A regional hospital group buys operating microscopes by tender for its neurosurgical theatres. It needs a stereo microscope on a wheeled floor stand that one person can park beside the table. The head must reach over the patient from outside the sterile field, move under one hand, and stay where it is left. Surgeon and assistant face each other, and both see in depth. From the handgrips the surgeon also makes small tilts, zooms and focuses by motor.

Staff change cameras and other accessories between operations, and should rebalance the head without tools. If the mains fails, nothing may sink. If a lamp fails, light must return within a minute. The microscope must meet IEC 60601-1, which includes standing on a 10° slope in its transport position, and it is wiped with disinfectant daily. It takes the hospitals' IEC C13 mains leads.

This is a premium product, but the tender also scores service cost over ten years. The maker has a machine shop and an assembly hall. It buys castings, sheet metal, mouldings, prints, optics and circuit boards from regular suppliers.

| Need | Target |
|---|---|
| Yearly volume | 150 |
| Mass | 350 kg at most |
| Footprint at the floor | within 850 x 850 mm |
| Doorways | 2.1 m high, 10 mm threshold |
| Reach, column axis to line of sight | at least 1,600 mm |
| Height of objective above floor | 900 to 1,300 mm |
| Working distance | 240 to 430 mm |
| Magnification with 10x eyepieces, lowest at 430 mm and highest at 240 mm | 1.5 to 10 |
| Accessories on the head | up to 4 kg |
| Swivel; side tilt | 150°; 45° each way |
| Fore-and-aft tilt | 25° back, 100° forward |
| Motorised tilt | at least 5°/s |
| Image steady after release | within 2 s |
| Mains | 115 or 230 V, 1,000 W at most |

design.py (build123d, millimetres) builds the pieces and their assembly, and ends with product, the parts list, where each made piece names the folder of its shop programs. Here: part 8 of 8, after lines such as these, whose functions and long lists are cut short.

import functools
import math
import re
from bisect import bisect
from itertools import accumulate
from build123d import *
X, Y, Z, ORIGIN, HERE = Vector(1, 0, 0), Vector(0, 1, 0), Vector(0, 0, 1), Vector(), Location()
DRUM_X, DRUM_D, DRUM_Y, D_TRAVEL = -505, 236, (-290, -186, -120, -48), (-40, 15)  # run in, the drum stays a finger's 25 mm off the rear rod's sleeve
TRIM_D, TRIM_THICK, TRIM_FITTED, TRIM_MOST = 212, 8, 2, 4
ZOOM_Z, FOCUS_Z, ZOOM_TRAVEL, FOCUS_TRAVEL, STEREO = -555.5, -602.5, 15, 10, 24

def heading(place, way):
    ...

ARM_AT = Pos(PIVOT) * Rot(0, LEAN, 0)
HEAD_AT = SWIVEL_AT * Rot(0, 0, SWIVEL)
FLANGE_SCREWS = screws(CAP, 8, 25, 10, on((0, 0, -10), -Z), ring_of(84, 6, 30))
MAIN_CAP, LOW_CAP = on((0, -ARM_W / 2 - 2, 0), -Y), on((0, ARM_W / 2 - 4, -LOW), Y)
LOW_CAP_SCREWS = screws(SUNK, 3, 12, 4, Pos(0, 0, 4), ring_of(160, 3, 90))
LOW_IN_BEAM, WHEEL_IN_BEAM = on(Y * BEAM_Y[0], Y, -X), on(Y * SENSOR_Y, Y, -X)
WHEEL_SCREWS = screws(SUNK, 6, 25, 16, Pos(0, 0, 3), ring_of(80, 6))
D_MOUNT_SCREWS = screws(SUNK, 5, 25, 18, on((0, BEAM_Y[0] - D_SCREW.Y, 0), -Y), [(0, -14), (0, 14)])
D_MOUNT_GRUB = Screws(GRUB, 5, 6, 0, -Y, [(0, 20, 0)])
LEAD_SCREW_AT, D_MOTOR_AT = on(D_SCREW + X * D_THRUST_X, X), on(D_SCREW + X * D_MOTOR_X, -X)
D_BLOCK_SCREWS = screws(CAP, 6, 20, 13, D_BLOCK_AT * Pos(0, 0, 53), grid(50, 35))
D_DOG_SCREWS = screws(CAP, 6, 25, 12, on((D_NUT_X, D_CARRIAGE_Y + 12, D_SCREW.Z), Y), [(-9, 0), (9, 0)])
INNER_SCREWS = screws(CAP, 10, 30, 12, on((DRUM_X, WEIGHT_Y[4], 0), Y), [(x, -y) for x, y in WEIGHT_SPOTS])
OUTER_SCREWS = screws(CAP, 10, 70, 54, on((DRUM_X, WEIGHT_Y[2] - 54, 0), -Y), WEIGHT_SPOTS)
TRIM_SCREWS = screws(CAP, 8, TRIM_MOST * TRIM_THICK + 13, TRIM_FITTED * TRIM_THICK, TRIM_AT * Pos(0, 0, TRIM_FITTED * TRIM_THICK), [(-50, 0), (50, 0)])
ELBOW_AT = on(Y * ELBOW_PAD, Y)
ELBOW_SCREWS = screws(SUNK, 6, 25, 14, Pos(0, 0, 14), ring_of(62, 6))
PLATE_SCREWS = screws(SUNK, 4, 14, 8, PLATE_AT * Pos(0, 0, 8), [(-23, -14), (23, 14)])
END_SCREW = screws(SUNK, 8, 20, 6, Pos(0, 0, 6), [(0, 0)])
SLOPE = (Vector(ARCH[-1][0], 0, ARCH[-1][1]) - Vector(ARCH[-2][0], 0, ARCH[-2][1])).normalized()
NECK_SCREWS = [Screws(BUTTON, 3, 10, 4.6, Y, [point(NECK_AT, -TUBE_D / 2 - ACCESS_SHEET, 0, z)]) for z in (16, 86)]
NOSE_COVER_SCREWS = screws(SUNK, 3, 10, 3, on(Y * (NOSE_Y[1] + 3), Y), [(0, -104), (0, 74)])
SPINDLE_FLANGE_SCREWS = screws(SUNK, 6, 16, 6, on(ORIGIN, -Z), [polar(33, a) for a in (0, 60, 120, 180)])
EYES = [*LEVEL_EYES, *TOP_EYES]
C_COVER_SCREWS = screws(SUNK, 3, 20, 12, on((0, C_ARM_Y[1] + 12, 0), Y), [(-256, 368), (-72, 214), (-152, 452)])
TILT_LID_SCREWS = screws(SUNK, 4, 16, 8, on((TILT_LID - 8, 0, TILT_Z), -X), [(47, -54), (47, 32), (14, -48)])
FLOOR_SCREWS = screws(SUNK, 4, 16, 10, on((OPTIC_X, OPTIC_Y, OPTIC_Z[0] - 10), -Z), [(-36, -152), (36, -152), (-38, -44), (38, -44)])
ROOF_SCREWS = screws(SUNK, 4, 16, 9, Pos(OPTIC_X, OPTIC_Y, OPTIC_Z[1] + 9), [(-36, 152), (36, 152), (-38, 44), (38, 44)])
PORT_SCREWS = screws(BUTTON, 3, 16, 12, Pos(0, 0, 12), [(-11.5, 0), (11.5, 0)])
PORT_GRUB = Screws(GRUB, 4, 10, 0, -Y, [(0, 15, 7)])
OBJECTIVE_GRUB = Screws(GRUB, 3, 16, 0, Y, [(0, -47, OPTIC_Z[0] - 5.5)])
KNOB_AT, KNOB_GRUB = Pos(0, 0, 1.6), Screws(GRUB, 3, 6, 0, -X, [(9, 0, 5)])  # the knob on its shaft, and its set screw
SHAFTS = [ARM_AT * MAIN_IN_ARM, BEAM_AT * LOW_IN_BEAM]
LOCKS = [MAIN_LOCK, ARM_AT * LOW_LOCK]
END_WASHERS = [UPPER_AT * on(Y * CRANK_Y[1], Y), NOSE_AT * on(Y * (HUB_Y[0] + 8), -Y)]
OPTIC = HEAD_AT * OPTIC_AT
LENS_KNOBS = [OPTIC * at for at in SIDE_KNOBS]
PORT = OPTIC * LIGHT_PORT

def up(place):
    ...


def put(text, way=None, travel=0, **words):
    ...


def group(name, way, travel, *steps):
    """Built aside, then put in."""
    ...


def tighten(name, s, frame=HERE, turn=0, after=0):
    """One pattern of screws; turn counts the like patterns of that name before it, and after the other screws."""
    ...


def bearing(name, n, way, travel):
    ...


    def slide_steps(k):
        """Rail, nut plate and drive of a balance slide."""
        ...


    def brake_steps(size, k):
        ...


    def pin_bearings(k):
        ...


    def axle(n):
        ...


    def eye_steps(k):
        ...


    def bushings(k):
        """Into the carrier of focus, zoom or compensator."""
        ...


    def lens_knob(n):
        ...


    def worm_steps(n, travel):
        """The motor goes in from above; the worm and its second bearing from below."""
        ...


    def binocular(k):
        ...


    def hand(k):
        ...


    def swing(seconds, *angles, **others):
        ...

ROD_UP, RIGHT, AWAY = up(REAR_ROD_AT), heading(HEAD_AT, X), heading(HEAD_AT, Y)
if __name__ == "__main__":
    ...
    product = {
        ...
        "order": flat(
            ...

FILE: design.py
            group("beam", -Y, 165, put("Beam"), put("Beam plate", -Y, 3), put("Wheel spacer", Y, 3), put("Toothed wheel", Y, 3), tighten("Toothed wheel screw", WHEEL_SCREWS, WHEEL_IN_BEAM), put("Pivot shaft-2", -Y, 222),
                  tighten("Flange screw", FLANGE_SCREWS, SHAFTS[1], 1), put("D stop-1..2", Y, 54), put("Limit switch-1..2", Y, 44), put("Switch screw-3..4", Y, 50),
                  group("D drive", Y, 44, put("Drive mount-2"), put("Thrust bearing", -X, 20), put("Lead screw, Lead nut", -X, 38), put("Nut dog", -X, 80), put("Coupling", X, 18),
                        put("D motor, D motor shaft", X, 14), put("Drive mount-1", X, 115), tighten("Drive set screw", D_MOUNT_GRUB), put("Drive set screw-2..3", heading(LEAD_SCREW_AT, X), 12)),
                  tighten("Drive mount screw", D_MOUNT_SCREWS), tighten("Drive mount screw", D_MOUNT_SCREWS, HERE, 1), put("D rail, D rail block", Y, 5), put("D rail screw-1..3", Y, 36), put("Drive cover", Y, 24), put("Panel screw-9..10", Y, 10),
                  put("Weight plate", Y, 5), tighten("D block screw", D_BLOCK_SCREWS), tighten("Dog screw", D_DOG_SCREWS),
                  put("Weight segment-1..2", -Y, 110), tighten("Segment screw", INNER_SCREWS), put("Drum back", Y, 74), put("Drum bumper", Y, 30)),
            put("Large locknut-3", Y, 64), brake_steps("Large", 2), put("Lower cap", Y, 6), tighten("Arm cap screw", LOW_CAP_SCREWS, ARM_AT * LOW_CAP, 1), put("Beam lock, Beam lock pin", up(LOCKS[1]), 70),

            group("upper arm", -Y, 145, put("Elbow block"), put("Upper arm", X, 94), put("Tube pin", Z, 86), put("Nose hub", SLOPE, 104), put("Neck pin", -Y, 10), put("Access plate", -Y, 5),
                  [tighten("Access plate screw", s, HERE, k) for k, s in enumerate(NECK_SCREWS)], put("Connector plate", Z, 5), tighten("Connector plate screw", PLATE_SCREWS), put("Cable gland-1", Z, 10),
                  put("Elbow shaft", Y, 7), tighten("Elbow screw", ELBOW_SCREWS, ELBOW_AT), bearing("Bearing 6005", 3, Y, 14), bearing("Bearing 6005", 4, -Y, 22)),
            put("Elbow spacer", Y, 42), put("Spacer pin", Z, 74), group("crank", Y, 38, put("Bell crank"), put("Pitch stop pin", -Y, 22), put("Pitch buffer", -Y, 14), bearing("Bearing 6005", 1, -Y, 14), bearing("Bearing 6005", 2, Y, 22)),
            put("End washer-1", Y, 10), tighten("End screw", END_SCREW, END_WASHERS[0]), put("Crank plug", Y, 8),
            group("nose", Y, 96, put("Nose link"), put("Nose shaft", Y, 168), put("Nose shaft screw-1..4", Y, 66), put("Nose cover", Y, 4), tighten("Nose cover screw", NOSE_COVER_SCREWS),
                  put("Swivel spindle", -Z, 6), tighten("Swivel spindle screw", SPINDLE_FLANGE_SCREWS)),
            put("End washer-2", -Y, 10), tighten("End screw", END_SCREW, END_WASHERS[1], 1), put("Hub plug", -Y, 8),
            [put(f"Pin spacer-{k + 1}", up(at), 6) for k, at in enumerate(EYES)],
            group("levelling rod", -X, 50, put("Levelling rod"), put("Rod collar", heading(EYES[0], -X), 90), eye_steps(0), eye_steps(1)), group("top rod", Z, 50, put("Top rod"), eye_steps(2), eye_steps(3)),
            [[put(f"Link pin-{k + 1}", up(at), 64), put(f"Eye cap-{k + 1}", up(at), 6)] for k, at in enumerate(EYES)], put("Wide strap-1..4, Narrow strap-1..4", in_place="tied"),
            put("Rear pin spacer-1..2", -Y, 5),
            group("rear rod", -Y, 5, put("Rear rod"), put("Rod nut", -ROD_UP, 26), put("Rear rod end", ROD_UP, 26), put("Top eye", ROD_UP, 18), put("Rod stem", -ROD_UP, 24), put("Rod sleeve", -ROD_UP, 230),
                  put("Rod socket", -ROD_UP, 24), put("Bottom eye", -ROD_UP, 26), [bearing("Bearing 6004", k, Y, 30) for k in (1, 3)], put("Rear bearing spacer-1..2", -Y, 46), [bearing("Bearing 6004", k, -Y, 30) for k in (2, 4)]),
            put("Rear pin-1..2", -Y, 96), put("Bottom eye cap", -Y, 6),

            group("swivel", -Z, 98, put("Swivel housing"), put("Swivel stop pin", Z, 14), bearing("Bearing 6005", 5, Z, 14), bearing("Bearing 6005", 6, -Z, 28)), put("Small locknut", -Z, 46), brake_steps("Small", 0),
            group("carrier", -Z, 34, put("Yoke"), put("Side stop pin", AWAY, 17), put("Loom elbow", RIGHT, 6), bearing("Bearing 6804", 1, AWAY, 9), bearing("Bearing 6804", 2, -AWAY, 56), bearing("Bearing 6804", 3, AWAY, 9), bearing("Bearing 6804", 4, -AWAY, 44),
                  group("upper bar", AWAY, 20, put("Upper bar"), slide_steps(0), put("Bar cap-1", RIGHT, 3), put("Slide end screw-3..4", RIGHT, 11), put("Bar cap-3", -RIGHT, 3), put("Slide end screw-7..8", -RIGHT, 11)), put("Pivot washer-1", -AWAY, 48), put("Pivot screw-1", -AWAY, 60),
                  group("lower bar", AWAY, 90, put("Lower bar"), axle(1), slide_steps(1), put("Bar cap-2", RIGHT, 3), put("Slide end screw-5..6", RIGHT, 11)), bearing("Bearing 626", 1, -Z, 76),
                  put("Shaft shim", -AWAY, 62), put("Shaft circlip-1", -AWAY, 62), put("Side worm wheel", -AWAY, 62), put("Shaft circlip-2", -AWAY, 30), brake_steps("Medium", 0), put("Pivot washer-2", -AWAY, 5), put("Pivot screw-2", -AWAY, 18),
                  worm_steps(1, 150), put("Motor set screw-1", -AWAY, 16),
                  put("Link spacer-1", AWAY, 4), group("tilt link", AWAY, 5, put("Tilt link"), bearing("Bearing 608", 1, AWAY, 15), bearing("Bearing 608", 2, AWAY, 15)), put("Tilt link pin-1", AWAY, 30), put("Link spacer-2", -AWAY, 4),
                  group("head", -AWAY, 24, put("Optic roof"), put("Rear zoom lens-1..2", -Z, 4), put("Erecting prism-1..2", Z, 16), put("Guide rod-1..2, Zoom stop pin", -Z, 10), put("Thumb screw-3", -AWAY, 26),
                        put("Lens motor-1, Lens spindle-1, Lens nut-1, Spindle gear-1", -Z, 14), put("Zoom spring", -Z, 32),
                        group("compensator", -Z, 124, put("Compensator carrier"), bushings(2), put("Compensator lens-1..2", Z, 5), put("Zoom pin-2", -AWAY, 9)),
                        group("zoom", -Z, 118, put("Zoom carrier"), bushings(1), put("Zoom lens-1..2", Z, 4), put("Zoom pin-1", -AWAY, 9), put("Lens motor-2, Lens spindle-2, Lens nut-2", -Z, 52), put("Spindle gear-2", Z, 10)),
                        put("Zoom lever", -AWAY, 6), put("Zoom lever pivot", -AWAY, 13),
                        group("shelf", -Z, 62, put("Lens shelf"), put("Front zoom lens-1..2", Z, 6), put("Light prism", Z, 18), put("Condenser lens", AWAY, 12)),
                        group("focus", -Z, 38, put("Focus carrier"), bushings(0), put("Focus lens", Z, 11)),
                        group("optical body", -Z, 128, put("Optical body"), put("Light potentiometer", -RIGHT, 17)), tighten("Optic plate screw", ROOF_SCREWS, HERE, 1),
                        group("floor", -Z, 10, put("Optic floor"), group("objective", -Z, 11, put("Objective barrel"), put("Objective lens", Z, 25), put("Retaining ring", Z, 17)), tighten("Objective screw", OBJECTIVE_GRUB, OPTIC)),
                        tighten("Optic plate screw", FLOOR_SCREWS),
                        group("illuminator", AWAY, 140, put("Light tube"), put("Light rod", AWAY, 132), put("Light port", AWAY, 16), tighten("Port set screw", PORT_GRUB, PORT)),
                        tighten("Port screw", PORT_SCREWS, PORT), put("Wide cable bush-1", AWAY, 7), put("Grip stud", RIGHT, 15),
                        put("A slide", -RIGHT, 5), put("Optical body screw-1..4", -RIGHT, 50), put("A slide plate", -AWAY, 3), put("Slide end screw-1..2", -AWAY, 11), put("Slide rocker-3", -AWAY, 11), slide_steps(3),
                        put("B slide", -RIGHT, 5), put("Riser screw-1..4", -RIGHT, 46), slide_steps(2), put("Slide cap", Z, 22), put("Slide rocker-2", Z, 11),
                        group("tilt housing", -RIGHT, 82, put("Tilt housing"), axle(2), put("Tilt stop pin", RIGHT, 11), bearing("Bearing 6804", 5, RIGHT, 9),
                              bearing("Bearing 626", 3, -Z, 70)), put("Tilt worm wheel", -RIGHT, 74), put("Shaft circlip-3", -RIGHT, 50), brake_steps("Small", 1),
                        worm_steps(2, 90), put("Motor set screw-2", AWAY, 11),
                        group("tilt lid", -RIGHT, 24, put("Tilt lid"), bearing("Bearing 6804", 6, -RIGHT, 9)), tighten("Tilt lid screw", TILT_LID_SCREWS, HEAD_AT),
                        group("splitter", Z, 5, put("Splitter"), group("prism", -Z, 26, put("Splitter prism"), put("Splitter wedge", Z, 18))), put("Splitter screw-1..4", Z, 58), binocular(0), binocular(1), hand(0), hand(1),
                        lens_knob(1), lens_knob(2), put("Side knob-3", RIGHT, 12), tighten("Knob screw", KNOB_GRUB, LENS_KNOBS[2], 2)),
                  put("Tilt link pin-2", AWAY, 30), put("Pin spacer-5", AWAY, 6),
                  group("C-arm", AWAY, 44, put("C-arm"), pin_bearings(4), [put(f"Axle bearing cone-{n}, Axle bearing cup-{n}", AWAY * (-1) ** n, 17) for n in range(1, 5)]),
                  put("Link pin-5", AWAY, 54), put("Axle locknut-1..2", AWAY, 10),
                  put("C-arm cover", AWAY, 12), tighten("C-arm cover screw", C_COVER_SCREWS, HEAD_AT)),
            put("Yoke screw-1..2", -Z, 195), put("Yoke screw-3..4", path=[-Z * 21, -AWAY * 110]), put("Yoke box", -RIGHT, 10),
            group("yoke cover", -AWAY, 36, put("Yoke cover"), put("Slide rocker-1, Balance button", -AWAY, 14)), put("Yoke cover screw-1..2", -AWAY, 44),
            put("Loom clamp", RIGHT, 5), put("Panel screw-11", RIGHT, 10), put("Loom tie-1..3", in_place="tied"),

            put("Weight disc", -Y, 5), tighten("Weight screw", OUTER_SCREWS), [put(f"Trim disc-{k + 1}", -Y, 5) for k in range(TRIM_FITTED)], tighten("Trim screw", TRIM_SCREWS),
            put("Drum band", -Y, 135), put("Drum front", -Y, 96), put("Drum sleeve-1..3", -Z, 6), put("Drum screw-1..2, Drum hand screw", -Z, 13), put("Beam cover", -Y, 22), put("Cable bush-4", -Z, 8), put("Beam cover screw-1..2", -Y, 72)),
        "show": [
            swing(1.5, -25, 22, 14, 0, 0, 0), {"light": True, "seconds": 0.3}, swing(1.2, -25, 26, -6, -70, 25, -20), swing(1.2, -25, 26, -6, -70, -25, 30, focus=FOCUS_TRAVEL, zoom=ZOOM_TRAVEL),
            swing(1.6, 20, -18, -8, 40, 0, 0, **{"D slide": D_TRAVEL[0], "C slide": 10}), swing(1.2, 0, 0, 0, 0, 0, 0, focus=0, zoom=0, **{"D slide": 0, "C slide": 0})],
        "spec": {"grams": 270000, "volts": 230, "watts": 1000},
    }
